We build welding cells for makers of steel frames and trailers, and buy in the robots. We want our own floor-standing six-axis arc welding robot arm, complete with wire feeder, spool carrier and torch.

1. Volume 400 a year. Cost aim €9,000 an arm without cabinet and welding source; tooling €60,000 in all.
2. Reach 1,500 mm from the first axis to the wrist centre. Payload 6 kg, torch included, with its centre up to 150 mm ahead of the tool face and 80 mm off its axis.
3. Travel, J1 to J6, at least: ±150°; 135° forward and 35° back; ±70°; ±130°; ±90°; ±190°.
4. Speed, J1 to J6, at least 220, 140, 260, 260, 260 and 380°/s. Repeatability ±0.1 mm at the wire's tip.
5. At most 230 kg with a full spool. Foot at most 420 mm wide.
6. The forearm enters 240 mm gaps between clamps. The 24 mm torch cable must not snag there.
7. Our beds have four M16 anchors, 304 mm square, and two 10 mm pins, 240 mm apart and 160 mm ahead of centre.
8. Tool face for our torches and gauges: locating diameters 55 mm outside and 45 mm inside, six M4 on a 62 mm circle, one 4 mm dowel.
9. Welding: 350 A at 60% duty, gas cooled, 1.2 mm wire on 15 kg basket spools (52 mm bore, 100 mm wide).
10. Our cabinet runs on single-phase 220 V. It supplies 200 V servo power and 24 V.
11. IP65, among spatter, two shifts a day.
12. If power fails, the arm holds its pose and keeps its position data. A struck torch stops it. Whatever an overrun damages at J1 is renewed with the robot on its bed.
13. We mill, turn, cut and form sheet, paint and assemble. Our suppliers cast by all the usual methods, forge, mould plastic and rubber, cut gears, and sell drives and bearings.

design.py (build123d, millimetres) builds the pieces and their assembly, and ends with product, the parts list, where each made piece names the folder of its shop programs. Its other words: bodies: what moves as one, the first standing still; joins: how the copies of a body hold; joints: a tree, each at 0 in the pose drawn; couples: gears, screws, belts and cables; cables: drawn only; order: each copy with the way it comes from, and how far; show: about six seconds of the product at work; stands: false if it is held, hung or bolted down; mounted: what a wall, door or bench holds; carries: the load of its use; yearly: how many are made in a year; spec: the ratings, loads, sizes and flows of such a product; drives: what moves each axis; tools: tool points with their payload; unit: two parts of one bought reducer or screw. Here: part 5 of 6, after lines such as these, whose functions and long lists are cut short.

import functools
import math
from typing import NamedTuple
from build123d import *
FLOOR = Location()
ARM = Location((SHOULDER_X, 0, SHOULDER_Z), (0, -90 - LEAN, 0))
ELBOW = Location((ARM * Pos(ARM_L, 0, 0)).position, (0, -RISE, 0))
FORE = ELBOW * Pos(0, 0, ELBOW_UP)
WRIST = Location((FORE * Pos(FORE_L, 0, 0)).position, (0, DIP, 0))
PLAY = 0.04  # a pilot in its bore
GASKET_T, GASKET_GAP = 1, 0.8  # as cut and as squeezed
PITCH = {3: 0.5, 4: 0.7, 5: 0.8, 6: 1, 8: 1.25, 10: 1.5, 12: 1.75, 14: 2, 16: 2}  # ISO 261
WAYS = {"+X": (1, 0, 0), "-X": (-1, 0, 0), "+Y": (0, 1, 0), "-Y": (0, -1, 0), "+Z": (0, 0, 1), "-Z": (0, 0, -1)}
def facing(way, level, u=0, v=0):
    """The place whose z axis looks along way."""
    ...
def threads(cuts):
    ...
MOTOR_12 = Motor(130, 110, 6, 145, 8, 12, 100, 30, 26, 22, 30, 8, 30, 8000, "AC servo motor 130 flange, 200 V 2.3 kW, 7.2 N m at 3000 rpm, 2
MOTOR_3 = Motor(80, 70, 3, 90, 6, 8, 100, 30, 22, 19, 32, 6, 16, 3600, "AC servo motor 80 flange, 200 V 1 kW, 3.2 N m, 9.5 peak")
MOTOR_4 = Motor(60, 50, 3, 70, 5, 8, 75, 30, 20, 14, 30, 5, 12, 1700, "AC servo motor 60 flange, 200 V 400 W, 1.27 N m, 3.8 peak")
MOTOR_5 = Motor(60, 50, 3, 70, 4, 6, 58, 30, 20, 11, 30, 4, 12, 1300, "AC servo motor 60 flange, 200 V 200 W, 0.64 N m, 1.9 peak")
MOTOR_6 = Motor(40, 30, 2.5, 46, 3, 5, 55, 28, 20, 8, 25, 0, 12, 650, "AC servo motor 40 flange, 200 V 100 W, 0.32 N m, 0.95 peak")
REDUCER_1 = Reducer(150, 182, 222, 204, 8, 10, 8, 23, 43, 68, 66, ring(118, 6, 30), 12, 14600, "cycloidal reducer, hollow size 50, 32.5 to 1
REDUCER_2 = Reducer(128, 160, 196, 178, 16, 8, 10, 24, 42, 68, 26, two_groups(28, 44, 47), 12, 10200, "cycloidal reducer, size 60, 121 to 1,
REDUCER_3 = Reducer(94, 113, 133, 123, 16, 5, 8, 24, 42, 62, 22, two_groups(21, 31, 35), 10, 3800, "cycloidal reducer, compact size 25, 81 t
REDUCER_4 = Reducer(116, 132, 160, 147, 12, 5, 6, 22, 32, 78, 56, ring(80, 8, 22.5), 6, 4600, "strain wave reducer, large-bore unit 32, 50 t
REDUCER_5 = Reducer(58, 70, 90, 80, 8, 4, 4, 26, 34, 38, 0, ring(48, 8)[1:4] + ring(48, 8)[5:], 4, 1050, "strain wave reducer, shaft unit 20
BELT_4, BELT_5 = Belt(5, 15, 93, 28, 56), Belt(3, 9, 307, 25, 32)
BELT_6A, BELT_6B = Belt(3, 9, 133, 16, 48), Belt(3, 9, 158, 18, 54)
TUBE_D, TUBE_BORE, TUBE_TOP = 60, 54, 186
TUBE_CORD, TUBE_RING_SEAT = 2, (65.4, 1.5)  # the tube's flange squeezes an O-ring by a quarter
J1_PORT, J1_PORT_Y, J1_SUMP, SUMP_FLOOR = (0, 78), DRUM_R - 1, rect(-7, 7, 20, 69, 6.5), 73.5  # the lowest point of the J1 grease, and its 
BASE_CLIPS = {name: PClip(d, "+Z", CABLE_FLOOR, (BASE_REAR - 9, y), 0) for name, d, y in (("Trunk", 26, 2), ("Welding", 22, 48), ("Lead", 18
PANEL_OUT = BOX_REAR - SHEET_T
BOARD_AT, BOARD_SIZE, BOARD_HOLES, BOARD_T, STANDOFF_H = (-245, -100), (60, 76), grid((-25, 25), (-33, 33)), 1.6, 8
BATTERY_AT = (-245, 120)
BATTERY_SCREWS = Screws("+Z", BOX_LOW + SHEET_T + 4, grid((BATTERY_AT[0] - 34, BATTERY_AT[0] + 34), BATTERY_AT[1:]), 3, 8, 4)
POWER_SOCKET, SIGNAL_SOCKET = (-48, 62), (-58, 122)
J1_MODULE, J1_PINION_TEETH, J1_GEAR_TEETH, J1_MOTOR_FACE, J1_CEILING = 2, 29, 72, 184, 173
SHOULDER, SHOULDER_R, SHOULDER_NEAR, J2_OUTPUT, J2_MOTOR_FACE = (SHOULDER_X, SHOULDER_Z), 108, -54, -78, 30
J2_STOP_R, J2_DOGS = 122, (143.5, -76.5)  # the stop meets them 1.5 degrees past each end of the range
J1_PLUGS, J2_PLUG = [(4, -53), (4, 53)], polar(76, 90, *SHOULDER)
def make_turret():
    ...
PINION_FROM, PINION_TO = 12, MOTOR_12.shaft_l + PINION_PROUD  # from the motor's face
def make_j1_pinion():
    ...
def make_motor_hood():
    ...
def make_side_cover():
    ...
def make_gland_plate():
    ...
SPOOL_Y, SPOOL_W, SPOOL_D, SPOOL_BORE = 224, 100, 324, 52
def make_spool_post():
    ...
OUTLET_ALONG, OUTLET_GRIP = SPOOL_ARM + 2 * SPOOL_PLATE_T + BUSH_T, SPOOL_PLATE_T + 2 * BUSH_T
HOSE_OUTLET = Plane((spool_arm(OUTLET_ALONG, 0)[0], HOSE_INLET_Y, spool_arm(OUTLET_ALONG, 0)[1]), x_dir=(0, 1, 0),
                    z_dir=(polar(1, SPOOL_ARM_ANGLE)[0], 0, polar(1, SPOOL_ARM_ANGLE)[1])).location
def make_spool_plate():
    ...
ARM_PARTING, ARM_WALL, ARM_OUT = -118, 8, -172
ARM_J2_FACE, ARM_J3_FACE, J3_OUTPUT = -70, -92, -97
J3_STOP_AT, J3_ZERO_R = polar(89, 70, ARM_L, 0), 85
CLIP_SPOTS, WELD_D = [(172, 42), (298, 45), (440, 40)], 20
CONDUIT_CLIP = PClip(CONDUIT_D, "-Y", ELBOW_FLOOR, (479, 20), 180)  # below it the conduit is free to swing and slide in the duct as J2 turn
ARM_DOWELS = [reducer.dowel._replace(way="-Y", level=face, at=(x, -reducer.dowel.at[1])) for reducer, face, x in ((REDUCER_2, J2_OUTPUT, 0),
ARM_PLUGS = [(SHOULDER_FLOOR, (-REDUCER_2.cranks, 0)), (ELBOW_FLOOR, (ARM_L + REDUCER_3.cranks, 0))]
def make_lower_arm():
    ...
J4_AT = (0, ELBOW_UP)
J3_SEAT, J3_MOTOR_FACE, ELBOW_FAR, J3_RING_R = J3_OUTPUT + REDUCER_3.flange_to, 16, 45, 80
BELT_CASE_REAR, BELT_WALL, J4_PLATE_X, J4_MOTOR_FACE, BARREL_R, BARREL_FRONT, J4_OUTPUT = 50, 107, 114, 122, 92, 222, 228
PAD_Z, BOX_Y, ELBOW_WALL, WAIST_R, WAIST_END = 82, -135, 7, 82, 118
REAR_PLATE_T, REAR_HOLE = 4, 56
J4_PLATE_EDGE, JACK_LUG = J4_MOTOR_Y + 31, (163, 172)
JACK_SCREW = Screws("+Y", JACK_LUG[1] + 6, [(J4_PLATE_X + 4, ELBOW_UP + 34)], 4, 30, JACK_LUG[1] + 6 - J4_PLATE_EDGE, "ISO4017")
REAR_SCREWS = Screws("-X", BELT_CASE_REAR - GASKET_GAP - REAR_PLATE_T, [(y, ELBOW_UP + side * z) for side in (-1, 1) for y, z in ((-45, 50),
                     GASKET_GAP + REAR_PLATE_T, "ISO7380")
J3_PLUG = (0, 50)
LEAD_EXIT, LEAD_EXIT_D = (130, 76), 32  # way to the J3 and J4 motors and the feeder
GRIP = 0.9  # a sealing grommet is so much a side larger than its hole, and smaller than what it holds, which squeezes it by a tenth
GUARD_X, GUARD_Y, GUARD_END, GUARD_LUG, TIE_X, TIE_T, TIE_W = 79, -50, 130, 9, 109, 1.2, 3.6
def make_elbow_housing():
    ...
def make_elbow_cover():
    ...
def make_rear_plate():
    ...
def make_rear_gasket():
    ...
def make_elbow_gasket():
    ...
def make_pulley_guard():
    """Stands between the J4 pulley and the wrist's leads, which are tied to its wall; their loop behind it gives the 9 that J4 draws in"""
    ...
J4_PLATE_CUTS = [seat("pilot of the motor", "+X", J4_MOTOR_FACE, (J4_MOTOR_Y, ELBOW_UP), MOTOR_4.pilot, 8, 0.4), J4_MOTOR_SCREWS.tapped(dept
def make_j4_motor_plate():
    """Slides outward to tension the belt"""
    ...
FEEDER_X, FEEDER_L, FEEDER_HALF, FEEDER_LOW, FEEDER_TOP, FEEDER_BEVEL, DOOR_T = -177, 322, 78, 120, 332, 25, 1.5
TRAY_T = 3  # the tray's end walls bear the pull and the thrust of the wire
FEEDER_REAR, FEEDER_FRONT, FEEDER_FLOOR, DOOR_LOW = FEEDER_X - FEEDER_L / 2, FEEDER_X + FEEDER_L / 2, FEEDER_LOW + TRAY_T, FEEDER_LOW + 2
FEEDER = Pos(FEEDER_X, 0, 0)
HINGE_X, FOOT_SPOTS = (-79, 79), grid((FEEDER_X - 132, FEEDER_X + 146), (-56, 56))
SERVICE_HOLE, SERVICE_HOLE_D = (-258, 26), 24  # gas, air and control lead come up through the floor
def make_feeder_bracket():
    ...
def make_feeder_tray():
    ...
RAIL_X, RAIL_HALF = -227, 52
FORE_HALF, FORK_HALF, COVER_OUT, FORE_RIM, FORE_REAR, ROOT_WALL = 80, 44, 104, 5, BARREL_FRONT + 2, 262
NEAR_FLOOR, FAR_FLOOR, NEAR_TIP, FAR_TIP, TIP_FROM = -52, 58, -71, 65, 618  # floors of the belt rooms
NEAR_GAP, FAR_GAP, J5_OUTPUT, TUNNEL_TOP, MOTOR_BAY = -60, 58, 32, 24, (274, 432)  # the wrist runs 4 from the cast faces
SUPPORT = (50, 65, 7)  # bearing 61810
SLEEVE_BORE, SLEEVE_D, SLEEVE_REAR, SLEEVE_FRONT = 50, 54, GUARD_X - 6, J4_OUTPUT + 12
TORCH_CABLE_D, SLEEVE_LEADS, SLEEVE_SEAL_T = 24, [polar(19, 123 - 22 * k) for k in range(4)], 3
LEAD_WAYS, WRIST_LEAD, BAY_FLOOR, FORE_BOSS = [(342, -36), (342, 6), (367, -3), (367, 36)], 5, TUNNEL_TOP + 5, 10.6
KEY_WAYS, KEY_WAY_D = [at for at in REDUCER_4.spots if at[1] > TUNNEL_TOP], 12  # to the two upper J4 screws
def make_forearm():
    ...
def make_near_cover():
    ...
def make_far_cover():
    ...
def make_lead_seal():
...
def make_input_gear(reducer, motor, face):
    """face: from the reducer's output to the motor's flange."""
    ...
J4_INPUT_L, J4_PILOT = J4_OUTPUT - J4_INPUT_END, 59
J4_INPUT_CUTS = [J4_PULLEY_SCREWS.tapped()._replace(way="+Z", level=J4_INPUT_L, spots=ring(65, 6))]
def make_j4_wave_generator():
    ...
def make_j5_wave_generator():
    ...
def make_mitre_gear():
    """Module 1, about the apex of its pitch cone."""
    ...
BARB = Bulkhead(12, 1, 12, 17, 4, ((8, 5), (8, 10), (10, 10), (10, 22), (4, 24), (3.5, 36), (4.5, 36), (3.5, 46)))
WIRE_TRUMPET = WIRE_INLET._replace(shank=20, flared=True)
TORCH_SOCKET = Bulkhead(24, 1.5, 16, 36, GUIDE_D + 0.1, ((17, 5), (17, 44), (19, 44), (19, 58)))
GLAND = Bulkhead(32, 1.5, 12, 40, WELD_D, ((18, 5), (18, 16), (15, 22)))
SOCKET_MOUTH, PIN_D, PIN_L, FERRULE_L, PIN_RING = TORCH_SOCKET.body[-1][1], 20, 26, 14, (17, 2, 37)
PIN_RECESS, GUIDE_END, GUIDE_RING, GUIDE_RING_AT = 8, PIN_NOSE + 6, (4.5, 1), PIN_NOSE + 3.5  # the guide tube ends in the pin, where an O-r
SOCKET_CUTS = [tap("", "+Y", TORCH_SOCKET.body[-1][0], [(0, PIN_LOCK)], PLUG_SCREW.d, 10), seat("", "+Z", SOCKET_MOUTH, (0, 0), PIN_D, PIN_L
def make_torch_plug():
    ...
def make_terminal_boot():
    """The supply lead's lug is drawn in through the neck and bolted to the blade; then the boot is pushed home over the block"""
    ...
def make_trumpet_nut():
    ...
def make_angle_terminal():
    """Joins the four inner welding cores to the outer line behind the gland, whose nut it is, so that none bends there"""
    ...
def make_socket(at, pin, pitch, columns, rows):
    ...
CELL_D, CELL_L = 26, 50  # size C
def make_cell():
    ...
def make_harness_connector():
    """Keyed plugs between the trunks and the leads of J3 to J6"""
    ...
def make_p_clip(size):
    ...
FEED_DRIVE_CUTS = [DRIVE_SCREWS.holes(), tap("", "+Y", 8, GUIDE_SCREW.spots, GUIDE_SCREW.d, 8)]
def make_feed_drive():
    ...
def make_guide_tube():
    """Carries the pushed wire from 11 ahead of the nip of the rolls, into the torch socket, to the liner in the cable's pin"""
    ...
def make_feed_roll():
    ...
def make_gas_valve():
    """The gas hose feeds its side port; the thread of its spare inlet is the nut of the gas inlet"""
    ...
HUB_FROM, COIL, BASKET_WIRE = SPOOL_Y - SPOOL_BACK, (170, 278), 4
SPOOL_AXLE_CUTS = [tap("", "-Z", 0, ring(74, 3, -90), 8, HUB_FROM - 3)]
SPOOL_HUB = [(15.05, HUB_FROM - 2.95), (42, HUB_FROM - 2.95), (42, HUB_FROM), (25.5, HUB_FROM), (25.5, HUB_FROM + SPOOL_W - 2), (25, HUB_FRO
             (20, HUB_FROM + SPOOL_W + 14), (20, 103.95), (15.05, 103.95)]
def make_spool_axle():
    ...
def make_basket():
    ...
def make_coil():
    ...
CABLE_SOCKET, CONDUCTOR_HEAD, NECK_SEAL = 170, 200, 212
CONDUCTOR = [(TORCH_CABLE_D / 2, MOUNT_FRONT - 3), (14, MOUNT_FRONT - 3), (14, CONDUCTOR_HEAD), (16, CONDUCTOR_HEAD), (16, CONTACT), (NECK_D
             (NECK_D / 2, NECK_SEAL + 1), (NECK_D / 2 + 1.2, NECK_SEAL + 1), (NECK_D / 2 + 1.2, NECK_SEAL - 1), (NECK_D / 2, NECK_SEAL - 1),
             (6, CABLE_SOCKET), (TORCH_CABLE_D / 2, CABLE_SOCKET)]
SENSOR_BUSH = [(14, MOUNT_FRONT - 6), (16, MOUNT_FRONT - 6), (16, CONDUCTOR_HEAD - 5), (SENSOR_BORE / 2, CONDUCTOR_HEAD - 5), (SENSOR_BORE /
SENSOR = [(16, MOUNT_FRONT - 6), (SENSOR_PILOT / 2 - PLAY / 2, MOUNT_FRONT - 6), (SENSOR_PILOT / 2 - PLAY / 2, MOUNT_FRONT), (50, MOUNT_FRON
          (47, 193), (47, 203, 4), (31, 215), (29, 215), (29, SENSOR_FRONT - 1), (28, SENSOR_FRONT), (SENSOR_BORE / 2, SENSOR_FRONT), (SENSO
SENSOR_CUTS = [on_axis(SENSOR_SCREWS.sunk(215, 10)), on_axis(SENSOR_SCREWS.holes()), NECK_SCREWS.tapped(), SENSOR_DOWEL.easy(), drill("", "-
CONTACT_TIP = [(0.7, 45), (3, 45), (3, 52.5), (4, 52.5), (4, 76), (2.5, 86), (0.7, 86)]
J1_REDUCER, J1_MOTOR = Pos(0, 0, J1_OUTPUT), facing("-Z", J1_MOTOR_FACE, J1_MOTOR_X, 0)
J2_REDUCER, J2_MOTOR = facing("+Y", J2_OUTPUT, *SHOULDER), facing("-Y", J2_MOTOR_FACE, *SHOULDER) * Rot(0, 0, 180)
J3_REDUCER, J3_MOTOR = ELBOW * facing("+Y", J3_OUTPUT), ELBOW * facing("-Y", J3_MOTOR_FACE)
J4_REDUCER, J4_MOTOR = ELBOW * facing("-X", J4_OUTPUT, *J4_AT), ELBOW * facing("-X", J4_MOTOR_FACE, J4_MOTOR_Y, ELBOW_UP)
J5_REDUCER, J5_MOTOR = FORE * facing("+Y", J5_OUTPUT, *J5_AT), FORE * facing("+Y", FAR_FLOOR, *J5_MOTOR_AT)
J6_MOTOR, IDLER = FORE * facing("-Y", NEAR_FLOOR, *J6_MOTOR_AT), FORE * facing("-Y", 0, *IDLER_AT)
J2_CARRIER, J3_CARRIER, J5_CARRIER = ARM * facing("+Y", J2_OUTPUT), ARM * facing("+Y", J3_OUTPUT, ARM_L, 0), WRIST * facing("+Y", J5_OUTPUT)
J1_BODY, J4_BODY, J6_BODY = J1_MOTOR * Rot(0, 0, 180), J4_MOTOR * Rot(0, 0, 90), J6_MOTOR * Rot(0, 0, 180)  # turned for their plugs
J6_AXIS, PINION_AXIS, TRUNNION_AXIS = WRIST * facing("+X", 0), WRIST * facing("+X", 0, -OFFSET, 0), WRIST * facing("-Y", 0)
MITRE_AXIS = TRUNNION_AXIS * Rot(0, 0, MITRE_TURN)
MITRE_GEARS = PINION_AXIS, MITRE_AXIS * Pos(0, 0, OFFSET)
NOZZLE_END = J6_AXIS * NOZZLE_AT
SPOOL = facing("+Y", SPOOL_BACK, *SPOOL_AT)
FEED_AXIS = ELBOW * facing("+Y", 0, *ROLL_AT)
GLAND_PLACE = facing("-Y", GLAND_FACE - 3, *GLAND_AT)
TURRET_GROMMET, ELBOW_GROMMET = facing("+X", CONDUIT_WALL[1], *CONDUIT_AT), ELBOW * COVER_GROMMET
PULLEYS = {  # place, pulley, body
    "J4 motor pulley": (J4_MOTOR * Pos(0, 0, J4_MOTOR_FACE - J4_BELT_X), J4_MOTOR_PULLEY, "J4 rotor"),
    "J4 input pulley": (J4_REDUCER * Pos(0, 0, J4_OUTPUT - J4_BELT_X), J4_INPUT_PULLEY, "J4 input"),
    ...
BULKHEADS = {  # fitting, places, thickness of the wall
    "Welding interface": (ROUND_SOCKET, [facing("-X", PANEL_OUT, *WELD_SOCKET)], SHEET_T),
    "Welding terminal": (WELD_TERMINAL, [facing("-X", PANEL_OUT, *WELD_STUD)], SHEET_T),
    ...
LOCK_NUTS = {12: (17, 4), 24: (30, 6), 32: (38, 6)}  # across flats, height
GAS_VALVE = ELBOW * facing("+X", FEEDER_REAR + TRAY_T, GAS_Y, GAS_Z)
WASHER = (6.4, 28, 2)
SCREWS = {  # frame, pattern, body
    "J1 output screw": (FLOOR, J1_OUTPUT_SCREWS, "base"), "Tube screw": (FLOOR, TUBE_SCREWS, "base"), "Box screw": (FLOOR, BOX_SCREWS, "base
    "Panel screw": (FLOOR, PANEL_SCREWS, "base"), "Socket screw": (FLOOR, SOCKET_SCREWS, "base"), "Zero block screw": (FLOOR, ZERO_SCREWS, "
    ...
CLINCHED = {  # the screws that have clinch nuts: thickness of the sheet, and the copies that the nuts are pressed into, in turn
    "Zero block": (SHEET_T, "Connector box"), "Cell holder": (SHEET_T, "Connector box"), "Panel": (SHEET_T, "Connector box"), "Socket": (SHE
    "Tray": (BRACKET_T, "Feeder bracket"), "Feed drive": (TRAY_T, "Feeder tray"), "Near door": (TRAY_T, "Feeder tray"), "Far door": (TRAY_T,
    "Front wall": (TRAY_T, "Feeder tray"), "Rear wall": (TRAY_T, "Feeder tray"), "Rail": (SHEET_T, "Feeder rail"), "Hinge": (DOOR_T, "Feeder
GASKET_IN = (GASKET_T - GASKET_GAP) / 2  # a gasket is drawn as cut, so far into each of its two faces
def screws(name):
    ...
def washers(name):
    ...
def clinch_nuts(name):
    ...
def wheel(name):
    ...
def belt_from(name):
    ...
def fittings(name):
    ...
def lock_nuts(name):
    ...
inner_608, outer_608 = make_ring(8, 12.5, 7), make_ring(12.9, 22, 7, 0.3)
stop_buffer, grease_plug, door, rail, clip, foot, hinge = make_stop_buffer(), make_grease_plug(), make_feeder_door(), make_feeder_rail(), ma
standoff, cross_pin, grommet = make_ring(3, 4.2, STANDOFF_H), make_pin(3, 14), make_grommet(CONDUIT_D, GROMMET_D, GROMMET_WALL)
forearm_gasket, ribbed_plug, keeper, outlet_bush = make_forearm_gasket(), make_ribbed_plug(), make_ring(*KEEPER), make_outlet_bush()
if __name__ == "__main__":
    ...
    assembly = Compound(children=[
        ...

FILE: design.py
        facing("+X", BATTERY_AT[0], BATTERY_AT[1], BATTERY_SCREWS.level + CELL_D / 2) * make_cell(),  # Backup cell-1
        facing("-X", PANEL_OUT, *POWER_SOCKET) * make_socket(POWER_SOCKET, 2.5, 6.4, 10, 4),  # Servo socket-1
        facing("-X", PANEL_OUT, *SIGNAL_SOCKET) * make_socket(SIGNAL_SOCKET, 1.6, 5, 7, 6),  # Encoder socket-1
        FLOOR * make_turret(),  # Turret-1
        facing("-Z", J1_CEILING + 8) * make_shaft_seal(TUBE_D - PLAY, 80, 8),  # Tube seal-1
        J1_REDUCER * make_case(REDUCER_1),  # J1 case-1
        J1_REDUCER * Rot(0, 0, 90) * make_carrier(REDUCER_1),  # J1 carrier-1
        *[J1_REDUCER * Pos(0, 0, z) * make_main_bearing(REDUCER_1) for z in main_bearings(REDUCER_1)],  # J1 main bearing
        J1_REDUCER * make_output_seal(REDUCER_1),  # J1 seal-1
        J1_REDUCER * make_case_o_ring(REDUCER_1),  # J1 O-ring-1
        J1_REDUCER * Rot(0, 0, 180 / J1_GEAR_TEETH) * make_centre_gear(),  # J1 centre gear-1
        *[at * make_stator(MOTOR_12) for at in (J1_BODY, J2_MOTOR)],  # Main servo stator
        *[at * make_rotor(MOTOR_12) for at in (J1_MOTOR, J2_MOTOR)],  # Main servo rotor
        *[at * make_brake(MOTOR_12) for at in (J1_BODY, J2_MOTOR)],  # Main servo brake
        *[at * make_encoder(MOTOR_12) for at in (J1_BODY, J2_MOTOR)],  # Main servo encoder
        J1_MOTOR * make_j1_pinion(),  # J1 pinion-1
        J1_MOTOR * Pos(0, 0, PINION_TO) * make_ring(*WASHER),  # End washer-1
        J2_REDUCER * make_case(REDUCER_2),  # J2 case-1
        J2_CARRIER * make_carrier(REDUCER_2),  # J2 carrier-1
        *[J2_REDUCER * Pos(0, 0, z) * make_main_bearing(REDUCER_2) for z in main_bearings(REDUCER_2)],  # J2 main bearing
        J2_REDUCER * make_output_seal(REDUCER_2),  # J2 seal-1
        J2_REDUCER * make_case_o_ring(REDUCER_2),  # J2 O-ring-1
        J2_REDUCER * Rot(0, 0, 180) * make_input_gear(REDUCER_2, MOTOR_12, J2_MOTOR_FACE - J2_OUTPUT),  # J2 input gear-1
        ARM * facing("+Y", ARM_J2_FACE, J2_STOP_R, 0) * stop_buffer,  # Stop buffer-1
        ARM * facing("+Y", ARM_J3_FACE, *J3_STOP_AT) * stop_buffer,  # Stop buffer-2
        *[at * grease_plug for at in (*[Pos(*at, J1_MOTOR_FACE) for at in J1_PLUGS], facing("+Y", J2_MOTOR_FACE, *J2_PLUG), *[ARM * facing("-Y", y, *at) for y, at in ARM_PLUGS], ELBOW * facing("+Y", J3_MOTOR_FACE, *J3_PLUG))],  # Grease plug
        WRIST * facing("+Y", FACET, *J6_PLUG) * grease_plug,  # Grease plug-7
        facing("+Y", J1_PORT_Y, *J1_PORT) * grease_plug,  # Grease plug-8
        FLOOR * make_motor_hood(),  # Motor hood-1
        FLOOR * make_edge_trim(-1),  # Near edge trim-1
        FLOOR * make_edge_trim(1),  # Far edge trim-1
        FLOOR * make_side_cover(),  # Side cover-1
        FLOOR * make_gland_plate(),  # Gland plate-1
        GLAND_PLACE * make_angle_terminal(),  # Angle terminal-1
        *[at * grommet for at in (TURRET_GROMMET, ELBOW_GROMMET)],  # Conduit grommet

        FLOOR * make_spool_post(),  # Spool post-1
        FLOOR * make_spool_plate(),  # Spool plate-1
        SPOOL * make_spool_axle(),  # Spool axle-1
        SPOOL * revolved(SPOOL_HUB),  # Spool hub-1
        SPOOL * Pos(0, 0, HUB_FROM + SPOOL_W) * make_nut(50, 68, 12),  # Spool nut-1
        SPOOL * Pos(0, 0, HUB_FROM) * make_basket(),  # Wire basket-1
        SPOOL * Pos(0, 0, HUB_FROM) * make_coil(),  # Wire coil-1
        ARM * make_lower_arm(),  # Lower arm-1
        *[ARM * facing("-Y", ARM_OUT, *at) * clip for at in CLIP_SPOTS],  # Saddle clip
        ARM * CONDUIT_CLIP.place() * make_p_clip(CONDUIT_CLIP),  # Conduit clip-1
        ARM_DOWELS[0].on(ARM),  # J2 dowel-1
        ARM_DOWELS[1].on(ARM),  # J3 dowel-1
        *washers("J2 output screw"),  # J2 output washer
        *washers("J3 output screw"),  # J3 output washer
        ELBOW * make_elbow_housing(),  # Elbow housing-1
        J3_REDUCER * make_case(REDUCER_3),  # J3 case-1
        J3_CARRIER * make_carrier(REDUCER_3),  # J3 carrier-1
        *[J3_REDUCER * Pos(0, 0, z) * make_main_bearing(REDUCER_3) for z in main_bearings(REDUCER_3)],  # J3 main bearing
        J3_REDUCER * make_output_seal(REDUCER_3),  # J3 seal-1
        J3_REDUCER * make_case_o_ring(REDUCER_3),  # J3 O-ring-1
        J3_REDUCER * make_input_gear(REDUCER_3, MOTOR_3, J3_MOTOR_FACE - J3_OUTPUT),  # J3 input gear-1
        J3_MOTOR * make_stator(MOTOR_3),  # J3 servo stator-1
        J3_MOTOR * make_rotor(MOTOR_3),  # J3 servo rotor-1
        J3_MOTOR * make_brake(MOTOR_3),  # J3 servo brake-1
        J3_MOTOR * make_encoder(MOTOR_3),  # J3 servo encoder-1
        J4_REDUCER * make_case(REDUCER_4),  # J4 case-1
        J4_REDUCER * make_carrier(REDUCER_4),  # J4 flexspline-1
        J4_REDUCER * Pos(0, 0, main_bearings(REDUCER_4)[0]) * make_main_bearing(REDUCER_4),  # J4 main bearing-1
        J4_REDUCER * make_output_seal(REDUCER_4),  # J4 seal-1
        J4_REDUCER * make_j4_wave_generator(),  # J4 wave generator-1
        J4_BODY * make_stator(MOTOR_4),  # J4 servo stator-1
        J4_MOTOR * make_rotor(MOTOR_4),  # J4 servo rotor-1
        J4_BODY * make_brake(MOTOR_4),  # J4 servo brake-1
        J4_BODY * make_encoder(MOTOR_4),  # J4 servo encoder-1
        ELBOW * make_j4_motor_plate(),  # J4 motor plate-1
        ELBOW * facing("+Y", J4_PLATE_EDGE, *JACK_SCREW.spots[0]) * Pos(0, 0, JACK_LUG[1] - J4_PLATE_EDGE) * make_nut(4, 7, 3.2),  # Tension nut-1
        wheel("J4 motor pulley"),  # J4 motor pulley-1
        wheel("J4 input pulley"),  # J4 input pulley-1
        belt_from("J4 motor pulley"),  # J4 belt-1
        ELBOW * facing("+X", BELT_CASE_REAR - GASKET_GAP - GASKET_IN) * make_rear_gasket(),  # Rear gasket-1
        ELBOW * make_rear_plate(),  # Rear plate-1
        ELBOW * facing("-X", REAR_SCREWS.level, *J4_AT) * make_grommet(TORCH_CABLE_D - 2 * GRIP, REAR_HOLE + 2 * GRIP, REAR_PLATE_T),  # Rear grommet-1
        ELBOW * make_pulley_guard(),  # Pulley guard-1
        ELBOW * facing("+X", TIE_X, *J4_AT) * make_cable_tie(),  # Cable tie-1
        ELBOW * make_harness_connector(),  # Harness connector-1
        ELBOW * facing("+Y", ELBOW_FAR, *LEAD_EXIT) * make_lead_grommet(),  # Lead grommet-1
        ELBOW * facing("-Y", BOX_Y + GASKET_IN) * make_elbow_gasket(),  # Elbow gasket-1
        ELBOW * make_elbow_cover(),  # Elbow cover-1
        ELBOW * make_feeder_bracket(),  # Feeder bracket-1
        ELBOW * make_feeder_tray(),  # Feeder tray-1
        *[ELBOW * FEEDER * Rot(0, 0, turn) * door for turn in (0, 180)],  # Feeder door
        *[ELBOW * Pos(RAIL_X, 0, 0) * Rot(0, 0, turn) * rail for turn in (0, 180)],  # Feeder rail
        *[ELBOW * FEEDER * Pos(x, 0, FEEDER_TOP) * hinge for x in HINGE_X],  # Door hinge
        *[ELBOW * Pos(*at, FEEDER_LOW) * foot for at in FOOT_SPOTS],  # Feeder foot
        *[ELBOW * Pos(*at, FEEDER_FLOOR) * make_nut(6, 10, 5.2) for at in FOOT_SPOTS],  # Foot nut
        ELBOW * make_feed_drive(),  # Feed drive-1
        FEED_AXIS * make_feed_roll(),  # Feed roll-1
        ELBOW * facing("+X", 0, *J4_AT) * make_guide_tube(),  # Guide tube-1
        ELBOW * facing("+X", FEEDER_FRONT + GUIDE_RING_AT, *J4_AT) * make_o_ring(*GUIDE_RING, 0),  # Guide O-ring-1
        ELBOW * facing("+X", FEEDER_FRONT, *J4_AT) * make_torch_plug(),  # Torch plug-1
        ELBOW * facing("+X", FEEDER_FRONT, *J4_AT) * make_o_ring(*PIN_RING),  # Plug O-ring-1
        ELBOW * Pos(*SERVICE_HOLE, FEEDER_FLOOR) * make_grommet(SERVICE_HOLE_D - 5, SERVICE_HOLE_D, TRAY_T),  # Service grommet-1
        GAS_VALVE * make_gas_valve(),  # Gas valve-1
        FORE * make_forearm(),  # Forearm-1
        FORE * facing("+X", 0) * make_j4_sleeve(),  # J4 sleeve-1
        FORE * facing("+X", SLEEVE_FRONT) * make_sleeve_seal(),  # Sleeve seal-1
        *[FORE * facing("+X", MOTOR_BAY[1] + 1, *at) * ribbed_plug for at in KEY_WAYS],  # Key way plug
        FORE * Pos(0, 0, BAY_FLOOR) * make_lead_seal(),  # Lead seal-1
        *[FORE * facing("-Y", y + GASKET_IN) * forearm_gasket for y in (-FORE_HALF, FORE_HALF + GASKET_GAP)],  # Forearm gasket
        FORE * make_near_cover(),  # Near cover-1
        FORE * make_far_cover(),  # Far cover-1
        J5_REDUCER * make_case(REDUCER_5),  # J5 case-1
        J5_CARRIER * make_carrier(REDUCER_5),  # J5 flexspline-1
        J5_REDUCER * Pos(0, 0, main_bearings(REDUCER_5)[0]) * make_main_bearing(REDUCER_5),  # J5 main bearing-1
        J5_REDUCER * make_output_seal(REDUCER_5),  # J5 seal-1
        J5_REDUCER * make_j5_wave_generator(),  # J5 wave generator-1
        J5_MOTOR * make_stator(MOTOR_5),  # J5 servo stator-1
        J5_MOTOR * make_rotor(MOTOR_5),  # J5 servo rotor-1
        J5_MOTOR * make_brake(MOTOR_5),  # J5 servo brake-1
        J5_MOTOR * make_encoder(MOTOR_5),  # J5 servo encoder-1
        FORE * make_j5_motor_plate(),  # J5 motor plate-1
        wheel("J5 motor pulley"),  # J5 motor pulley-1
        wheel("J5 input pulley"),  # J5 input pulley-1
        belt_from("J5 motor pulley"),  # J5 belt-1
        J6_BODY * make_stator(MOTOR_6),  # J6 servo stator-1
        J6_MOTOR * make_rotor(MOTOR_6),  # J6 servo rotor-1
        J6_BODY * make_brake(MOTOR_6),  # J6 servo brake-1
        J6_BODY * make_encoder(MOTOR_6),  # J6 servo encoder-1
        FORE * make_j6_motor_plate(),  # J6 motor plate-1
        IDLER * make_idler_seat(),  # Idler seat-1
        IDLER * make_idler_shaft(),  # Idler shaft-1
        *[IDLER * Pos(0, 0, z) * inner_608 for z in IDLER_BEARINGS],  # Idler inner ring
        *[IDLER * Pos(0, 0, z) * outer_608 for z in IDLER_BEARINGS],  # Idler outer ring
        wheel("J6 motor pulley"),  # J6 motor pulley-1
        wheel("Large idler pulley"),  # Large idler pulley-1
        wheel("Small idler pulley"),  # Small idler pulley-1
        wheel("Mitre pulley"),  # Mitre pulley-1
        belt_from("J6 motor pulley"),  # First J6 belt-1
        belt_from("Small idler pulley"),  # Second J6 belt-1
        WRIST * make_wrist_housing(),  # Wrist housing-1
        TRUNNION_AXIS * make_trunnion(),  # Trunnion-1
        TRUNNION_AXIS * Pos(0, 0, -NEAR_TIP - SUPPORT[2]) * make_race(SUPPORT, 56, False),  # Support inner ring-1
        TRUNNION_AXIS * Pos(0, 0, -NEAR_TIP - SUPPORT[2]) * make_race(SUPPORT, 56, True),  # Support outer ring-1
        MITRE_AXIS * make_mitre_shaft(),  # Mitre shaft-1
        *[MITRE_AXIS * Pos(0, 0, z) * inner_608 for z in TRUNNION_BEARINGS],  # Trunnion inner ring
        *[MITRE_AXIS * Pos(0, 0, z) * outer_608 for z in TRUNNION_BEARINGS],  # Trunnion outer ring
        *[at * make_mitre_gear() for at in MITRE_GEARS],  # Mitre gear
        MITRE_GEARS[1] * Pos(0, 0, MITRE_BACK) * make_ring(*MITRE_SHIM),  # Mitre shim-1
        *[at * facing("+X", -7, 0, MITRE_PIN) * cross_pin for at in MITRE_GEARS],  # Cross pin
        PINION_AXIS * make_pinion_shaft(),  # Pinion shaft-1
        PINION_AXIS * make_bearing_spacer(),  # Bearing spacer-1
        *[PINION_AXIS * Pos(0, 0, z) * inner_608 for z in PINION_BEARINGS],  # Pinion inner ring
        *[PINION_AXIS * Pos(0, 0, z) * outer_608 for z in PINION_BEARINGS],  # Pinion outer ring
        *[WRIST * facing("+X", KEEPER_X, *at) * keeper for at in KEEPER_SCREWS.spots],  # Keeper washer
        J6_AXIS * make_j6_gear(),  # J6 gear-1
        J6_AXIS * Pos(0, 0, J6_BEARING_X) * make_race(J6_BEARING, 72.5, False),  # J6 inner ring-1
        J6_AXIS * Pos(0, 0, J6_BEARING_X) * make_race(J6_BEARING, 72.5, True),  # J6 outer ring-1
        J6_AXIS * make_wrist_cap(),  # Wrist cap-1
        J6_AXIS * Pos(0, 0, WRIST_FRONT - GASKET_IN) * make_cap_gasket(),  # Cap gasket-1
        J6_AXIS * Pos(0, 0, CHAMBER - LINER_SEAL[2]) * make_shaft_seal(*LINER_SEAL),  # Liner seal-1
        J6_AXIS * facing("-Z", J6_SEAL_X + J6_SEAL[2]) * make_shaft_seal(*J6_SEAL),  # J6 seal-1
        J6_AXIS * make_tool_flange(),  # Tool flange-1
        J6_AXIS * make_wrist_liner(),  # Wrist liner-1
        J6_AXIS * make_torch_mount(),  # Torch mount-1
        *[dowel.on(J6_AXIS) for dowel in (FLANGE_DOWEL, SENSOR_DOWEL)],  # Tool dowel
        J6_AXIS * revolved(SENSOR, SENSOR_CUTS),  # Collision sensor-1
        J6_AXIS * revolved(SENSOR_BUSH),  # Sensor bush-1
        J6_AXIS * revolved(CONDUCTOR, [NECK_DOWEL.tight()._replace(d=NECK_DOWEL.d)]),  # Sensor conductor-1
        NECK_DOWEL.on(J6_AXIS),  # Neck dowel-1
        J6_AXIS * make_o_ring(NECK_D, 1.5, NECK_SEAL),  # Sensor O-ring-1
        J6_AXIS * make_neck_holder(),  # Neck holder-1
        J6_AXIS * make_torch_neck(),  # Torch neck-1
        J6_AXIS * make_neck_sleeve(),  # Neck sleeve-1
        J6_AXIS * make_neck_foot(),  # Neck foot-1
        J6_AXIS * make_neck_jacket(),  # Neck jacket-1
        J6_AXIS * make_holder_cap(),  # Holder cap-1
        NOZZLE_END * make_neck_collar(),  # Neck collar-1
        NOZZLE_END * make_gas_diffuser(),  # Gas diffuser-1
        NOZZLE_END * revolved(CONTACT_TIP),  # Contact tip-1
        NOZZLE_END * make_nozzle_insulator(),  # Nozzle insulator-1
        NOZZLE_END * revolved(INSULATOR_NUT),  # Insulator nut-1
        NOZZLE_END * revolved(INSULATOR_SLEEVE),  # Insulator sleeve-1
        NOZZLE_END * make_gas_nozzle(),  # Gas nozzle-1
        *clinch_nuts("Zero block"),  # Zero block nut
        *clinch_nuts("Cell holder"),  # Cell holder nut
        *clinch_nuts("Panel"),  # Panel nut
        *clinch_nuts("Socket"),  # Socket nut
        *clinch_nuts("Tray"),  # Tray nut
        *clinch_nuts("Feed drive"),  # Feed drive nut
        *clinch_nuts("Near door"),  # Near door nut
        *clinch_nuts("Far door"),  # Far door nut
        *clinch_nuts("Front wall"),  # Front wall nut
        *clinch_nuts("Rear wall"),  # Rear wall nut
        *clinch_nuts("Rail"),  # Rail nut
        *clinch_nuts("Hinge"),  # Hinge nut
        *clinch_nuts("Harness clip"),  # Harness clip nut
        *fittings("Welding interface"),  # Welding interface
        *lock_nuts("Welding interface"),  # Welding interface nut
        *fittings("Welding terminal"),  # Welding terminal
        *lock_nuts("Welding terminal"),  # Welding terminal nut
        BULKHEADS["Welding terminal"][1][0] * make_terminal_boot(),  # Terminal boot-1
        *fittings("Push-in fitting"),  # Push-in fitting
        *lock_nuts("Push-in fitting"),  # Push-in fitting nut
        *fittings("Gland"),  # Gland
        *fittings("Hose outlet"),  # Hose outlet
        HOSE_OUTLET * make_trumpet_nut(),  # Hose outlet nut-1
        *[HOSE_OUTLET * facing(way, z) * outlet_bush for way, z in (("-Z", 0), ("+Z", -OUTLET_GRIP))],  # Outlet bush
        *fittings("Wire inlet"),  # Wire inlet
        *lock_nuts("Wire inlet"),  # Wire inlet nut
        *fittings("Control socket"),  # Control socket
        *lock_nuts("Control socket"),  # Control socket nut
        *fittings("Gas inlet"),  # Gas inlet
        *fittings("Air outlet"),  # Air outlet
        *lock_nuts("Air outlet"),  # Air outlet nut
        *fittings("Torch socket"),  # Torch socket
        *lock_nuts("Torch socket"),  # Torch socket nut
        *screws("J1 output screw"),  # J1 output screw
        *screws("Tube screw"),  # Tube screw
        *screws("Box screw"),  # Box screw
        *screws("Earth screw"),  # Earth screw
        *screws("Panel screw"),  # Panel screw
        *screws("Socket screw"),  # Socket screw
        *screws("Zero block screw"),  # Zero block screw
        *screws("Board screw"),  # Board screw
        *screws("Cell holder screw"),  # Cell holder screw
        *screws("J1 case screw"),  # J1 case screw
        *screws("J1 motor screw"),  # J1 motor screw
        *screws("J1 stop screw"),  # J1 stop screw
        *screws("J2 case screw"),  # J2 case screw
        *screws("J2 motor screw"),  # J2 motor screw
        *screws("Far hood screw"),  # Far hood screw
        *screws("Near hood screw"),  # Near hood screw
        *screws("Side cover screw"),  # Side cover screw
        *screws("Gland plate screw"),  # Gland plate screw
        *screws("Post screw"),  # Post screw
        *screws("Spool plate screw"),  # Spool plate screw
        *screws("Spool axle screw"),  # Spool axle screw
        *screws("J1 end screw"),  # J1 end screw
        *screws("J2 end screw"),  # J2 end screw
        *screws("J3 end screw"),  # J3 end screw
        *screws("J2 output screw"),  # J2 output screw
        *screws("J3 output screw"),  # J3 output screw
        *screws("J2 stop screw"),  # J2 stop screw
        *screws("J3 stop screw"),  # J3 stop screw
        *screws("Clip screw"),  # Clip screw
        *screws("Stop bar screw"),  # Stop bar screw
        *screws("Cable tray screw"),  # Cable tray screw
        *screws("Harness clip screw"),  # Harness clip screw
        *screws("Trunk clip screw"),  # Trunk clip screw
        *screws("Welding clip screw"),  # Welding clip screw
        *screws("Lead clip screw"),  # Lead clip screw
        *screws("Guard screw"),  # Guard screw
        *screws("Torch plug screw"),  # Torch plug screw
        *screws("Elbow clip screw"),  # Elbow clip screw
        *screws("J3 case screw"),  # J3 case screw
        *screws("J3 motor screw"),  # J3 motor screw
        *screws("J4 case screw"),  # J4 case screw
        *screws("J4 motor screw"),  # J4 motor screw
        *screws("J4 plate screw"),  # J4 plate screw
        *screws("Tension screw"),  # Tension screw
        *screws("Connector screw"),  # Connector screw
        *screws("Rear plate screw"),  # Rear plate screw
        *screws("Elbow cover screw"),  # Elbow cover screw
        *screws("Bracket screw"),  # Bracket screw
        *screws("Tray screw"),  # Tray screw
        *screws("Rail screw"),  # Rail screw
        *screws("Feed drive screw"),  # Feed drive screw
        *screws("Near door screw"),  # Near door screw
        *screws("Far door screw"),  # Far door screw
        *screws("Front wall screw"),  # Front wall screw
        *screws("Rear wall screw"),  # Rear wall screw
        *screws("Hinge screw"),  # Hinge screw
        *screws("Guide tube screw"),  # Guide tube screw
        *screws("J4 pulley screw"),  # J4 pulley screw
        *screws("J4 output screw"),  # J4 output screw
        *screws("J5 case screw"),  # J5 case screw
        *screws("J5 motor screw"),  # J5 motor screw
        *screws("J5 plate screw"),  # J5 plate screw
        *screws("J6 motor screw"),  # J6 motor screw
        *screws("J6 plate screw"),  # J6 plate screw
        *screws("Idler screw"),  # Idler screw
        *screws("Near cover screw"),  # Near cover screw
        *screws("Far cover screw"),  # Far cover screw
        *screws("J5 output screw"),  # J5 output screw
        *screws("Trunnion screw"),  # Trunnion screw
        *screws("Wrist cap screw"),  # Wrist cap screw
        *screws("Keeper screw"),  # Keeper screw
        *screws("J6 gear screw"),  # J6 gear screw
        *screws("Mount screw"),  # Mount screw
        *screws("Sensor screw"),  # Sensor screw
        *screws("Mesh screw"),  # Mesh screw
        *screws("Hose clip screw"),  # Hose clip screw
        *screws("Neck screw"),  # Neck screw
        *screws("J4 motor pulley set screw"),  # J4 motor pulley set screw
        *screws("J5 motor pulley set screw"),  # J5 motor pulley set screw
        *screws("J5 input pulley set screw"),  # J5 input pulley set screw
        *screws("J6 motor pulley set screw"),  # J6 motor pulley set screw
        *screws("Large idler pulley set screw"),  # Large idler pulley set screw
        *screws("Small idler pulley set screw"),  # Small idler pulley set screw
        *screws("Mitre pulley set screw"),  # Mitre pulley set screw
    ])


# ================================================================ product
GREY, BLACK = "#dcdce0 paint", "#1b1b1d paint"
IRON, ALLOY, SHEET, BAR, GEAR_STEEL = "ductile iron", "aluminium A356", "steel DC01", "aluminium 6061-T6", "case-hardening steel 16MnCr5"
MADE = {  # material, finish, threads
    "Base": (IRON, BLACK), "Cable tube": ("steel C45", "ground steel"), "Connector box": (SHEET, BLACK), "Connector panel": (SHEET, BLACK), "Zero block": ("mild steel S235", "blackened steel"),
    "Battery board": ("FR4", "green plastic"), "Turret": (IRON, GREY), "J1 pinion": (GEAR_STEEL, "ground steel"), "Stop buffer": ("rubber NBR", "black rubber"), "Motor hood": (SHEET, GREY),
    "Side cover": (SHEET, GREY), "Gland plate": (SHEET, BLACK), "Spool post": ("mild steel S235", BLACK), "Spool plate": ("mild steel S235", BLACK), "Lower arm": (ALLOY, GREY),
    "Elbow housing": (ALLOY, GREY), "Elbow cover": (ALLOY, GREY), "Rear plate": ("aluminium 5052-H32", GREY), "J4 motor plate": (BAR, "aluminium", threads(J4_PLATE_CUTS)), "Feeder bracket": (SHEET, GREY),
    "Feeder tray": (SHEET, GREY), "Feeder door": (SHEET, GREY), "Feeder rail": (SHEET, BLACK), "Forearm": (ALLOY, GREY), "Near cover": (ALLOY, GREY), "Far cover": (ALLOY, GREY),
    "J4 sleeve": ("acetal (POM)", "white plastic"), "Wrist liner": ("acetal (POM)", "white plastic"), "J5 motor plate": (BAR, "aluminium"), "J6 motor plate": (BAR, "aluminium"), "Idler seat": ("steel C45", "blackened steel"),
    "Idler shaft": ("steel C45", "ground steel"), "Wrist housing": (ALLOY, GREY), "Wrist cap": (BAR, GREY), "Trunnion": ("steel C45", "steel"), "Mitre shaft": ("steel C45", "ground steel"),
    "Pinion shaft": (GEAR_STEEL, "ground steel"), "Bearing spacer": ("free-cutting steel 11SMnPb30", "steel"), "J6 gear": (GEAR_STEEL, "ground steel"), "Tool flange": ("steel C45", "ground steel"),
    **{name: ("rubber NBR", "black rubber") for name in ("Forearm gasket", "Elbow gasket", "Rear gasket", "Lead seal")}, "Neck sleeve": ("phenolic laminate", "black plastic"),
    "Torch mount": (BAR, "#1c1c1e anodised aluminium"), "Neck holder": (BAR, "aluminium"), "Torch neck": ("copper", "copper", [{"male": False, "d": NECK_THREAD, "pitch": PITCH[NECK_THREAD], "from": tuple(NOZZLE_AT.position), "to": tuple((NOZZLE_AT * Pos(0, 0, -NECK_THREAD_L)).position)}]),
    "Tube liner": ("acetal (POM)", "white plastic"), "Cable tray": (SHEET, BLACK), "J1 stop bar": ("structural steel S355", "blackened steel"), "Pulley guard": (SHEET, BLACK), "Outlet bush": ("acetal (POM)", "white plastic"),
    "Neck collar": ("PTFE", "black plastic"), "Gas diffuser": ("brass C360", "nickel", male(NECK_THREAD, PITCH[NECK_THREAD], -3.5, -12) + male(*DIFFUSER_THREAD)),
    "Gas nozzle": ("copper", "nickel", female(*NOZZLE_THREAD)),
    "Neck foot": ("brass C360", "brass"), "Holder cap": ("phenolic laminate", "black plastic"), "Cap gasket": ("rubber NBR", "black rubber"), "Sleeve seal": ("rubber NBR", "black rubber")}


def bought(name, material, finish, grams, tapped=(), **more):
    return {"bought": name, "material": material, "finish": finish, "grams": round(grams, 1), **({"threads": tapped} if tapped else {}), **more}


def motor_parts(name, motor):
    return {f"{name} stator": bought(motor.name, "steel", BLACK, 0.55 * motor.grams), f"{name} rotor": bought(motor.name, "steel", "ground steel", 0.22 * motor.grams, threads(rotor_cuts(motor))),
            f"{name} brake": bought(motor.name, "steel", BLACK, 0.18 * motor.grams), f"{name} encoder": bought(motor.name, "PA6", "black plastic", 0.05 * motor.grams)}


def reducer_parts(axis, reducer, output, inlet, share, tapped=()):
    """share: of the unit's mass, in its input."""
    steel = lambda part, finish="ground steel", holes=(): bought(reducer.name, "bearing steel", finish, part * reducer.grams, holes)
    rubber = bought(reducer.name, "rubber NBR", "black rubber", 0.002 * reducer.grams)
    rest = 0.996 - share - 0.035 * len(main_bearings(reducer))
    return {f"{axis} case": steel(0.44 * rest, "blackened steel"), f"{axis} {output}": steel(0.56 * rest, holes=threads(output_cuts(reducer))), f"{axis} main bearing": steel(0.035), f"{axis} seal": rubber,
            f"{axis} {inlet}": steel(share, holes=tapped), **({f"{axis} O-ring": rubber} if reducer in CYCLOIDAL else {})}


def belt_part(belt):
    return bought(f"timing belt HTD {belt.pitch}M, {belt.width} wide, endless, {belt.teeth * belt.pitch} long", "rubber", "black rubber", 0.0007 * belt.teeth * belt.pitch ** 2 * belt.width, flexible=True)


FITTING_NAMES = {  # name, material, finish, grams
    "Welding interface": ("circular socket M24, 14 pins, 5 A, with cable clamp", "PA6", "black plastic", 45),
    "Welding terminal": ("insulated feed-through M24 for 350 A welding current, with blade and a socket for four cores of 16 mm2", "brass", "brass", 120),
    "Push-in fitting": ("bulkhead push-in fitting M12 for 6 mm hose", "brass", "nickel", 22), "Gland": ("feed-through gland M32 for a 20 mm welding line", "PA6", "black plastic", 70),
    "Hose outlet": ("insulated wire conduit coupling M24 with hard-lined trumpet bore", "brass", "nickel", 120), "Wire inlet": ("insulated wire conduit coupling M24", "brass", "nickel", 130),
    "Control socket": ("circular socket M24, 7 pins, 10 A", "brass", "nickel", 60),
    **{name: ("bulkhead hose coupling M12, self-closing", "brass", "nickel", 55) for name in ("Gas inlet", "Air outlet")},
    "Torch socket": ("power pin socket 20 for a through-arm torch, 350 A, in an insulating bush, with covered current lug", "brass", "nickel", 420)}
NUTTED = [name for name in BULKHEADS if name not in ("Gas inlet", "Gland", "Hose outlet")]
SPOOL_HUB_NAME, SPOOL_NAME, FEED_NAME = "insulating spool hub with friction brake, for a 52 bore", "welding wire 1.2 on a basket spool, 15 kg", "wire feed gear motor 24 V 80 W, with two rolls and sprung pressure arm on an insulating plate"

SENSOR_NAME = "torch collision sensor with normally closed 24 V switch and insulated 350 A feed-through with a key pin for the neck"
INSULATOR_NAME = "nozzle insulator for a 350 A torch, glass-silicone for 350 C between brass threads M12x1 and M17x1"
PLUG_NAME = "power pin 20 of the through-arm torch cable, 350 A, with gas bore, O-ring and two sensor contacts"
SUPPORT_NAME, J6_BEARING_NAME = "thin section bearing 50 x 65 x 7, sealed, 6.1 kN", "crossed roller bearing 60 x 90 x 13, sealed, 18 kN"
PIECES = {
    **{name: {"folder": name.lower().replace(" ", "_"), "material": row[0], "finish": row[1], **({"threads": row[2]} if len(row) > 2 else {})} for name, row in MADE.items()},
    **motor_parts("Main servo", MOTOR_12), **motor_parts("J3 servo", MOTOR_3), **motor_parts("J4 servo", MOTOR_4), **motor_parts("J5 servo", MOTOR_5), **motor_parts("J6 servo", MOTOR_6),
    **reducer_parts("J1", REDUCER_1, "carrier", "centre gear", 0.12), **reducer_parts("J2", REDUCER_2, "carrier", "input gear", 0.03), **reducer_parts("J3", REDUCER_3, "carrier", "input gear", 0.05),
    **reducer_parts("J4", REDUCER_4, "flexspline", "wave generator", 0.2, threads(J4_INPUT_CUTS)), **reducer_parts("J5", REDUCER_5, "flexspline", "wave generator", 0.08),
    **{name: bought(f"timing pulley HTD {p.belt.pitch}M, {p.teeth()} teeth, {p.belt.width} mm belt, bore {p.bore}" + (" with keyway" if p.keyed() else " with flat" * (p.bore != J4_PILOT)), "aluminium 6061", "aluminium", 8 + 0.0018 * (p.teeth() * p.belt.pitch) ** 2, threads(p.cuts()))
       for name, (_, p, _) in PULLEYS.items()},
    "J4 belt": belt_part(BELT_4), "J5 belt": belt_part(BELT_5), "First J6 belt": belt_part(BELT_6A), "Second J6 belt": belt_part(BELT_6B),
    "Mitre gear": bought("mitre gear, module 1, 20 teeth, face 5, bore 8, crown turned to 20, case hardened, lapped in pairs", "case-hardening steel 16MnCr5, hardened", "blackened steel", 12), "Cross pin": {"bought": "ISO2338 3x14"},
    "Mitre shim": bought("shim ring 8 x 12, chosen from 0.3 to 0.7 in steps of 0.02", "spring steel", "steel", 0.2),
    **{f"{name} dowel": bought(f"diamond locating pin {pin.d} x {pin.length}, hardened and ground, round shank", "steel", "ground steel", grams) for name, pin, grams in zip(("J2", "J3"), ARM_DOWELS, (10, 5))},
    "Tool dowel": {"bought": f"ISO2338 {FLANGE_DOWEL.d}x{FLANGE_DOWEL.length}"},
    "J2 output washer": {"bought": "ISO7089 M12"}, "J3 output washer": {"bought": "ISO7089 M10"},
    "Liner seal": bought("rotary shaft seal 42 x 52 x 4, single lip, nbr", "rubber NBR", "black rubber", 5),
    "Guide tube": bought("wire guide tube 6 x 2 for a torch socket, with O-ring groove, cut to length", "brass", "brass", 38), "Guide O-ring": {"bought": f"ORING {GUIDE_RING[0]}x{GUIDE_RING[1]}"},
    "Neck jacket": bought("insulating sleeving, silicone on glass braid, 16 bore, 250 C, cut to length", "silicone", "black rubber", 14, flexible=True),
    "Hose outlet nut": bought("trumpet nut M24x1.5 for a wire conduit coupling, hard-lined", "brass", "nickel", 95, female(WIRE_TRUMPET.thread, WIRE_TRUMPET.pitch, -OUTLET_GRIP, -WIRE_TRUMPET.shank - 0.6)),
    "Angle terminal": bought("insulated right-angle terminal for welding cables of 70 and 4 x 16 mm2, 400 A, M32 socket", "brass", "black plastic", 160, female(GLAND.thread, GLAND.pitch, -3, -GLAND.shank - 2)),
    "Terminal boot": bought("insulating boot for a bolted lug on a 70 mm2 welding cable", "rubber EPDM", "black rubber", 33),
    "Conduit clip": bought("rubber-lined P-clip for a 34 mm conduit", "steel", "black rubber", 16), "Service grommet": bought("cable grommet 24", "rubber NBR", "black rubber", 2),
    **{f"{name} clip": bought(f"rubber-lined P-clip for a {clip.d} mm bundle", "steel", "black rubber", 0.5 * clip.d) for name, clip in BASE_CLIPS.items()},
    "Cable tie": bought("cable tie 3.6 x 140, nylon, 180 N", "PA6", "black plastic", 0.6, flexible=True), "Tube O-ring": {"bought": f"ORING {TUBE_D}x{TUBE_CORD}"},
    "Torch plug": bought(PLUG_NAME, "brass", "brass", 110), "Plug O-ring": bought(PLUG_NAME, "rubber FKM", "black rubber", 0.3),
    "Nozzle insulator": bought(INSULATOR_NAME, "glass-silicone laminate G7", "#cfd0d4 plastic", 4), "Insulator sleeve": bought(INSULATOR_NAME, "brass", "brass", 18, male(*NOZZLE_THREAD)),
    "Insulator nut": bought(INSULATOR_NAME, "brass", "brass", 7, female(*DIFFUSER_THREAD[:2], INSULATOR_NUT[-3][1], INSULATOR_NUT[-2][1])),
    **{f"{place} {part} ring": {"bought": "BEARING 608"} for place in ("Idler", "Trunnion", "Pinion") for part in ("inner", "outer")},
    **{f"{place} {part} ring": bought(name, "bearing steel", "ground steel", grams) for place, name, grams in (("Support", SUPPORT_NAME, 26), ("J6", J6_BEARING_NAME, 150)) for part in ("inner", "outer")},
    "Tube seal": bought("rotary shaft seal 60 x 80 x 8, type A, nbr", "rubber NBR", "black rubber", 32), "J6 seal": bought("rotary shaft seal 70 x 85 x 8, type A, nbr", "rubber NBR", "black rubber", 28),
    "Grease plug": bought("taper screw plug DIN906 M10x1, hexagon socket 5, coated with sealant", "mild steel S235", "zinc steel", 4, male(10, 1, 0, -8)),
    "End washer": bought("shaft end washer 6.4 x 28 x 2", "steel", "blackened steel", 9), "Standoff": {"bought": f"STANDOFF M3x{STANDOFF_H}"},
    "Keeper washer": bought("large or penny washer ISO7093 M3, 9 x 0.8, zinc steel", "mild steel", "zinc steel", 0.35), "Earth lug": bought("crimp ring terminal M5, uninsulated, 1.5-2.5 mm2", "copper, tinned", "tin", 0.8),
    "Key way plug": bought("ribbed push-in plug for a 12 mm hole", "rubber EPDM", "black rubber", 1),
    **{f"{side} edge trim": bought("edge protection profile for 2 mm sheet, cut to length", "rubber EPDM", "black rubber", 3) for side in ("Near", "Far")},
    **{f"{name} nut": {"bought": f"CLINCH M{SCREWS[name + ' screw'][1].d}"} for name in CLINCHED}, "Tension nut": {"bought": "ISO4032 M4"}, "Foot nut": {"bought": "ISO4032 M6"},
    "Cell holder": bought("battery holder for one C cell, with leads and plug", "PP", "black plastic", 14), "Backup cell": bought("lithium thionyl chloride primary cell, size C, 3.6 V 8.5 Ah", "steel", "#5a3fa0 plastic", 52),
    "Servo socket": bought("heavy-duty bulkhead connector, size 16B, 40 pins and earth, 250 V 16 A", "aluminium", "#9a9da1 paint", 190),
    "Encoder socket": bought("heavy-duty bulkhead connector, size 10B, 42 signal pins and earth, 10 A", "aluminium", "#9a9da1 paint", 150),
    "Harness connector": bought("keyed multi-pole connector block with cable clamps, 250 V 16 A", "PA6", "#d8d2c0 plastic", 90),
    "Conduit grommet": bought("locking grommet 42 for a 34 mm corrugated conduit", "rubber NBR", "black rubber", 11), "Lead grommet": bought("split multi-hole sealing grommet 32, for seven leads of 5 to 7 mm, IP65", "rubber NBR", "black rubber", 11),
    "Rear grommet": bought("sealing grommet 56 for a 24 mm cable, IP65", "rubber NBR", "black rubber", 17), "Saddle clip": bought("saddle clip for a 20 mm cable", "stainless steel 304", "stainless steel", 10),
    **{name: bought(*FITTING_NAMES[name], fitting.threads() + threads(SOCKET_CUTS) * (fitting is TORCH_SOCKET)) for name, (fitting, _, _) in BULKHEADS.items()},
    **{f"{name} nut": bought(f"lock nut M{f.thread}x{f.pitch}", "brass", "nickel", 0.0085 * LOCK_NUTS[f.thread][1] * (0.87 * LOCK_NUTS[f.thread][0] ** 2 - 0.79 * f.thread ** 2), female(f.thread, f.pitch, 0, LOCK_NUTS[f.thread][1])) for name, (f, _, _) in BULKHEADS.items() if name in NUTTED},
    "Feed drive": bought(FEED_NAME, "aluminium", "aluminium", 2600, threads(FEED_DRIVE_CUTS)), "Feed roll": bought(FEED_NAME, "steel", "ground steel", 220),
    "Gas valve": bought("solenoid gas valve 24 V 6 W", "brass", "brass", 130, female(BARB.thread, BARB.pitch, 0, 13)),
    "Feeder foot": bought("rubber foot 25 x 22 with M6 stud", "rubber with steel stud", "#77777a plastic", 16, male(6, 1, 8.5, 0)), "Door hinge": bought("butt hinge 30 x 32", "zinc", GREY, 20),
    "Spool axle": bought(SPOOL_HUB_NAME, "aluminium", "black plastic", 330, threads(SPOOL_AXLE_CUTS)),
    "Spool hub": bought(SPOOL_HUB_NAME, "PA6", "black plastic", 170, male(50, 3, HUB_FROM + SPOOL_W - 2, HUB_FROM + SPOOL_W + 14)), "Spool nut": bought("spool retaining nut M50x3", "PA6", "black plastic", 28, female(50, 3, 0, 12)),
    "Wire basket": bought(SPOOL_NAME, "steel", "zinc steel", 450), "Wire coil": bought(SPOOL_NAME, "steel", "blackened steel", 15000),
    "Collision sensor": bought(SENSOR_NAME, "aluminium", "aluminium", 700, threads(SENSOR_CUTS)), "Sensor conductor": bought(SENSOR_NAME, "brass", "brass", 230), "Neck dowel": bought(SENSOR_NAME, "steel", "ground steel", 0.6),
    "Sensor bush": bought(SENSOR_NAME, "PPS-GF40", "black plastic", 35), "Sensor O-ring": bought(SENSOR_NAME, "rubber FKM", "black rubber", 0.2),
    "Contact tip": bought("contact tip M6 for 1.2 mm wire", "copper", "copper", 13, male(6, 1, 52.5, 45)),
    # Cap screws are class 12.9, and all screws are set with thread locker.
    **{name: {"bought": f"{p.norm} M{p.d}x{p.length}"} for name, (_, p, _) in SCREWS.items()}}
COUNT = {"Standoff": 4, "Forearm gasket": 2, "Key way plug": 2, "Keeper washer": 2, "Stop buffer": 2, "Outlet bush": 2, "Tool dowel": 2, "J2 output washer": 6, "J3 output washer": 6,
         "Saddle clip": 3, "Feeder door": 2, "Feeder rail": 2, "Door hinge": 2, "Feeder foot": 4, "Foot nut": 4, "Push-in fitting": 3, "Push-in fitting nut": 3,
         **{f"J{k} main bearing": 2 for k in (1, 2, 3)}, **{f"{place} {part} ring": 2 for place in ("Idler", "Trunnion", "Pinion") for part in ("inner", "outer")},
         **{name: len(pattern.spots) for name, (_, pattern, _) in SCREWS.items()}, **{f"{name} nut": len(SCREWS[f"{name} screw"][1].spots) for name in CLINCHED}}


def copies(names):
    """Names, parted by commas; one without a number stands for all copies of that piece."""
    return [copy for name in names.split(", ") for copy in ([name] if name.rpartition("-")[2].isdigit() else [f"{name}-{k + 1}" for k in range(COUNT.get(name, 1))])]


def servo(name, k=1, rotor=False):
    return ", ".join(f"{name} servo {part}-{k}" for part in ("stator", "brake", "encoder") + ("rotor",) * rotor)


def case_of(axis):
    return f"{axis} case, {axis} main bearing, {axis} seal" + f", {axis} O-ring" * (axis < "J4")


def fitted(*names):
    return ", ".join(f"{name}, {name} nut" if name in NUTTED else name for name in names)


BODIES = {
    "base": "Base",
    "turret": f"Turret, Tube seal, {case_of('J1')}, {case_of('J2')}, {servo('Main', 1)}, {servo('Main', 2)}, Grease plug-1, Grease plug-2, Grease plug-3, Motor hood, Near edge trim, Far edge trim, Side cover, Gland plate, "
              "Conduit grommet-1, Spool post, Spool plate, Spool axle, Gland, Angle terminal, Hose outlet, Hose outlet nut, Outlet bush, Trunk clip-2, Welding clip-2, Lead clip-2",
    "J1 input": "J1 centre gear", "J1 rotor": "Main servo rotor-1, J1 pinion, End washer", "J2 rotor": "Main servo rotor-2, J2 input gear", "spool": "Spool hub, Spool nut, Wire basket, Wire coil",
    "lower arm": "Lower arm, J2 carrier, J3 carrier, Stop buffer, Grease plug-4, Grease plug-5, Saddle clip, Conduit clip, J2 dowel, J3 dowel, J2 output washer, J3 output washer",
    "elbow": f"Elbow housing, {case_of('J3')}, {case_of('J4')}, {servo('J3')}, {servo('J4')}, Grease plug-6, J4 motor plate, Tension nut, J4 belt, Rear plate, Rear gasket, Harness connector, Lead grommet, Elbow cover, Elbow gasket, "
             "Tray nut, Near door nut, Far door nut, Front wall nut, Rear wall nut, Rail nut, Hinge nut, Guide tube, Guide O-ring, Service grommet, Pulley guard, Cable tie, Torch plug, Plug O-ring, "
             "Conduit grommet-2, Feeder bracket, Feeder tray, Feeder door, Feeder rail, Door hinge, Feeder foot, Foot nut, Feed drive, Feed drive nut, Rear grommet, Gas valve, " + fitted("Wire inlet", "Control socket", "Gas inlet", "Air outlet", "Torch socket"),
    "J3 rotor": "J3 servo rotor, J3 input gear", "J4 input": "J4 wave generator", "J4 rotor": "J4 servo rotor", "feed roll": "Feed roll",
    "forearm": f"Forearm, J4 flexspline, J4 sleeve, Near cover, Far cover, {case_of('J5')}, {servo('J5')}, {servo('J6')}, J5 motor plate, J6 motor plate, J5 belt, First J6 belt, Second J6 belt, "
               "Idler seat, Idler outer ring, Support outer ring, Forearm gasket, Lead seal, Sleeve seal, Key way plug",
    "J5 input": "J5 wave generator", "J5 rotor": "J5 servo rotor", "J6 rotor": "J6 servo rotor", "idler": "Idler shaft, Idler inner ring",
    "wrist": "Wrist housing, J5 flexspline, Trunnion, Support inner ring, Trunnion outer ring, Pinion outer ring, Keeper washer, J6 outer ring, Wrist cap, J6 seal, Cap gasket, Liner seal, Grease plug-7",
    "mitre shaft": "Mitre shaft, Trunnion inner ring, Mitre gear-2, Mitre shim, Cross pin-2", "pinion shaft": "Pinion shaft, Bearing spacer, Pinion inner ring, Mitre gear-1, Cross pin-1",
    "flange": "Tool flange, J6 gear, Wrist liner, J6 inner ring, Torch mount, Collision sensor, Sensor bush, Sensor conductor, Sensor O-ring, Neck holder, Torch neck, Neck sleeve, Neck collar, Gas diffuser, Contact tip, Nozzle insulator, Insulator nut, Insulator sleeve, Gas nozzle, "
              "Tool dowel, Neck dowel, Neck foot, Neck jacket, Holder cap"}


def point(frame, *at):
    return [round(v, 3) for v in (frame * Pos(*at)).position]


def toward(frame, way):
    return [round(v, 6) for v in Plane(frame).from_local_coords(WAYS.get(way, way)) - frame.position]


def hinge_at(name, on, moves, place, span=None, **more):
    return {"name": name, "type": "hinge", "on": on, "moves": moves, "at": point(place, 0, 0, 0), "axis": toward(place, "+Z"), **({"range": span} if span else {}), **more}


def put(names, frame=None, way=None, travel=0):
    moved = [names] if names[0] == "@" else copies(names)
    return {"put": moved, **({"from": toward(frame, way), "travel": travel} if frame else {})}


def steered(names, frame, *moves):
    """moves: from its place outward."""
    return {**put(names), "path": [toward(frame, move) for move in moves]}


def driven(*names):
    return [put(name, SCREWS[name][0], SCREWS[name][1].way, SCREWS[name][1].length + 30) for name in names]
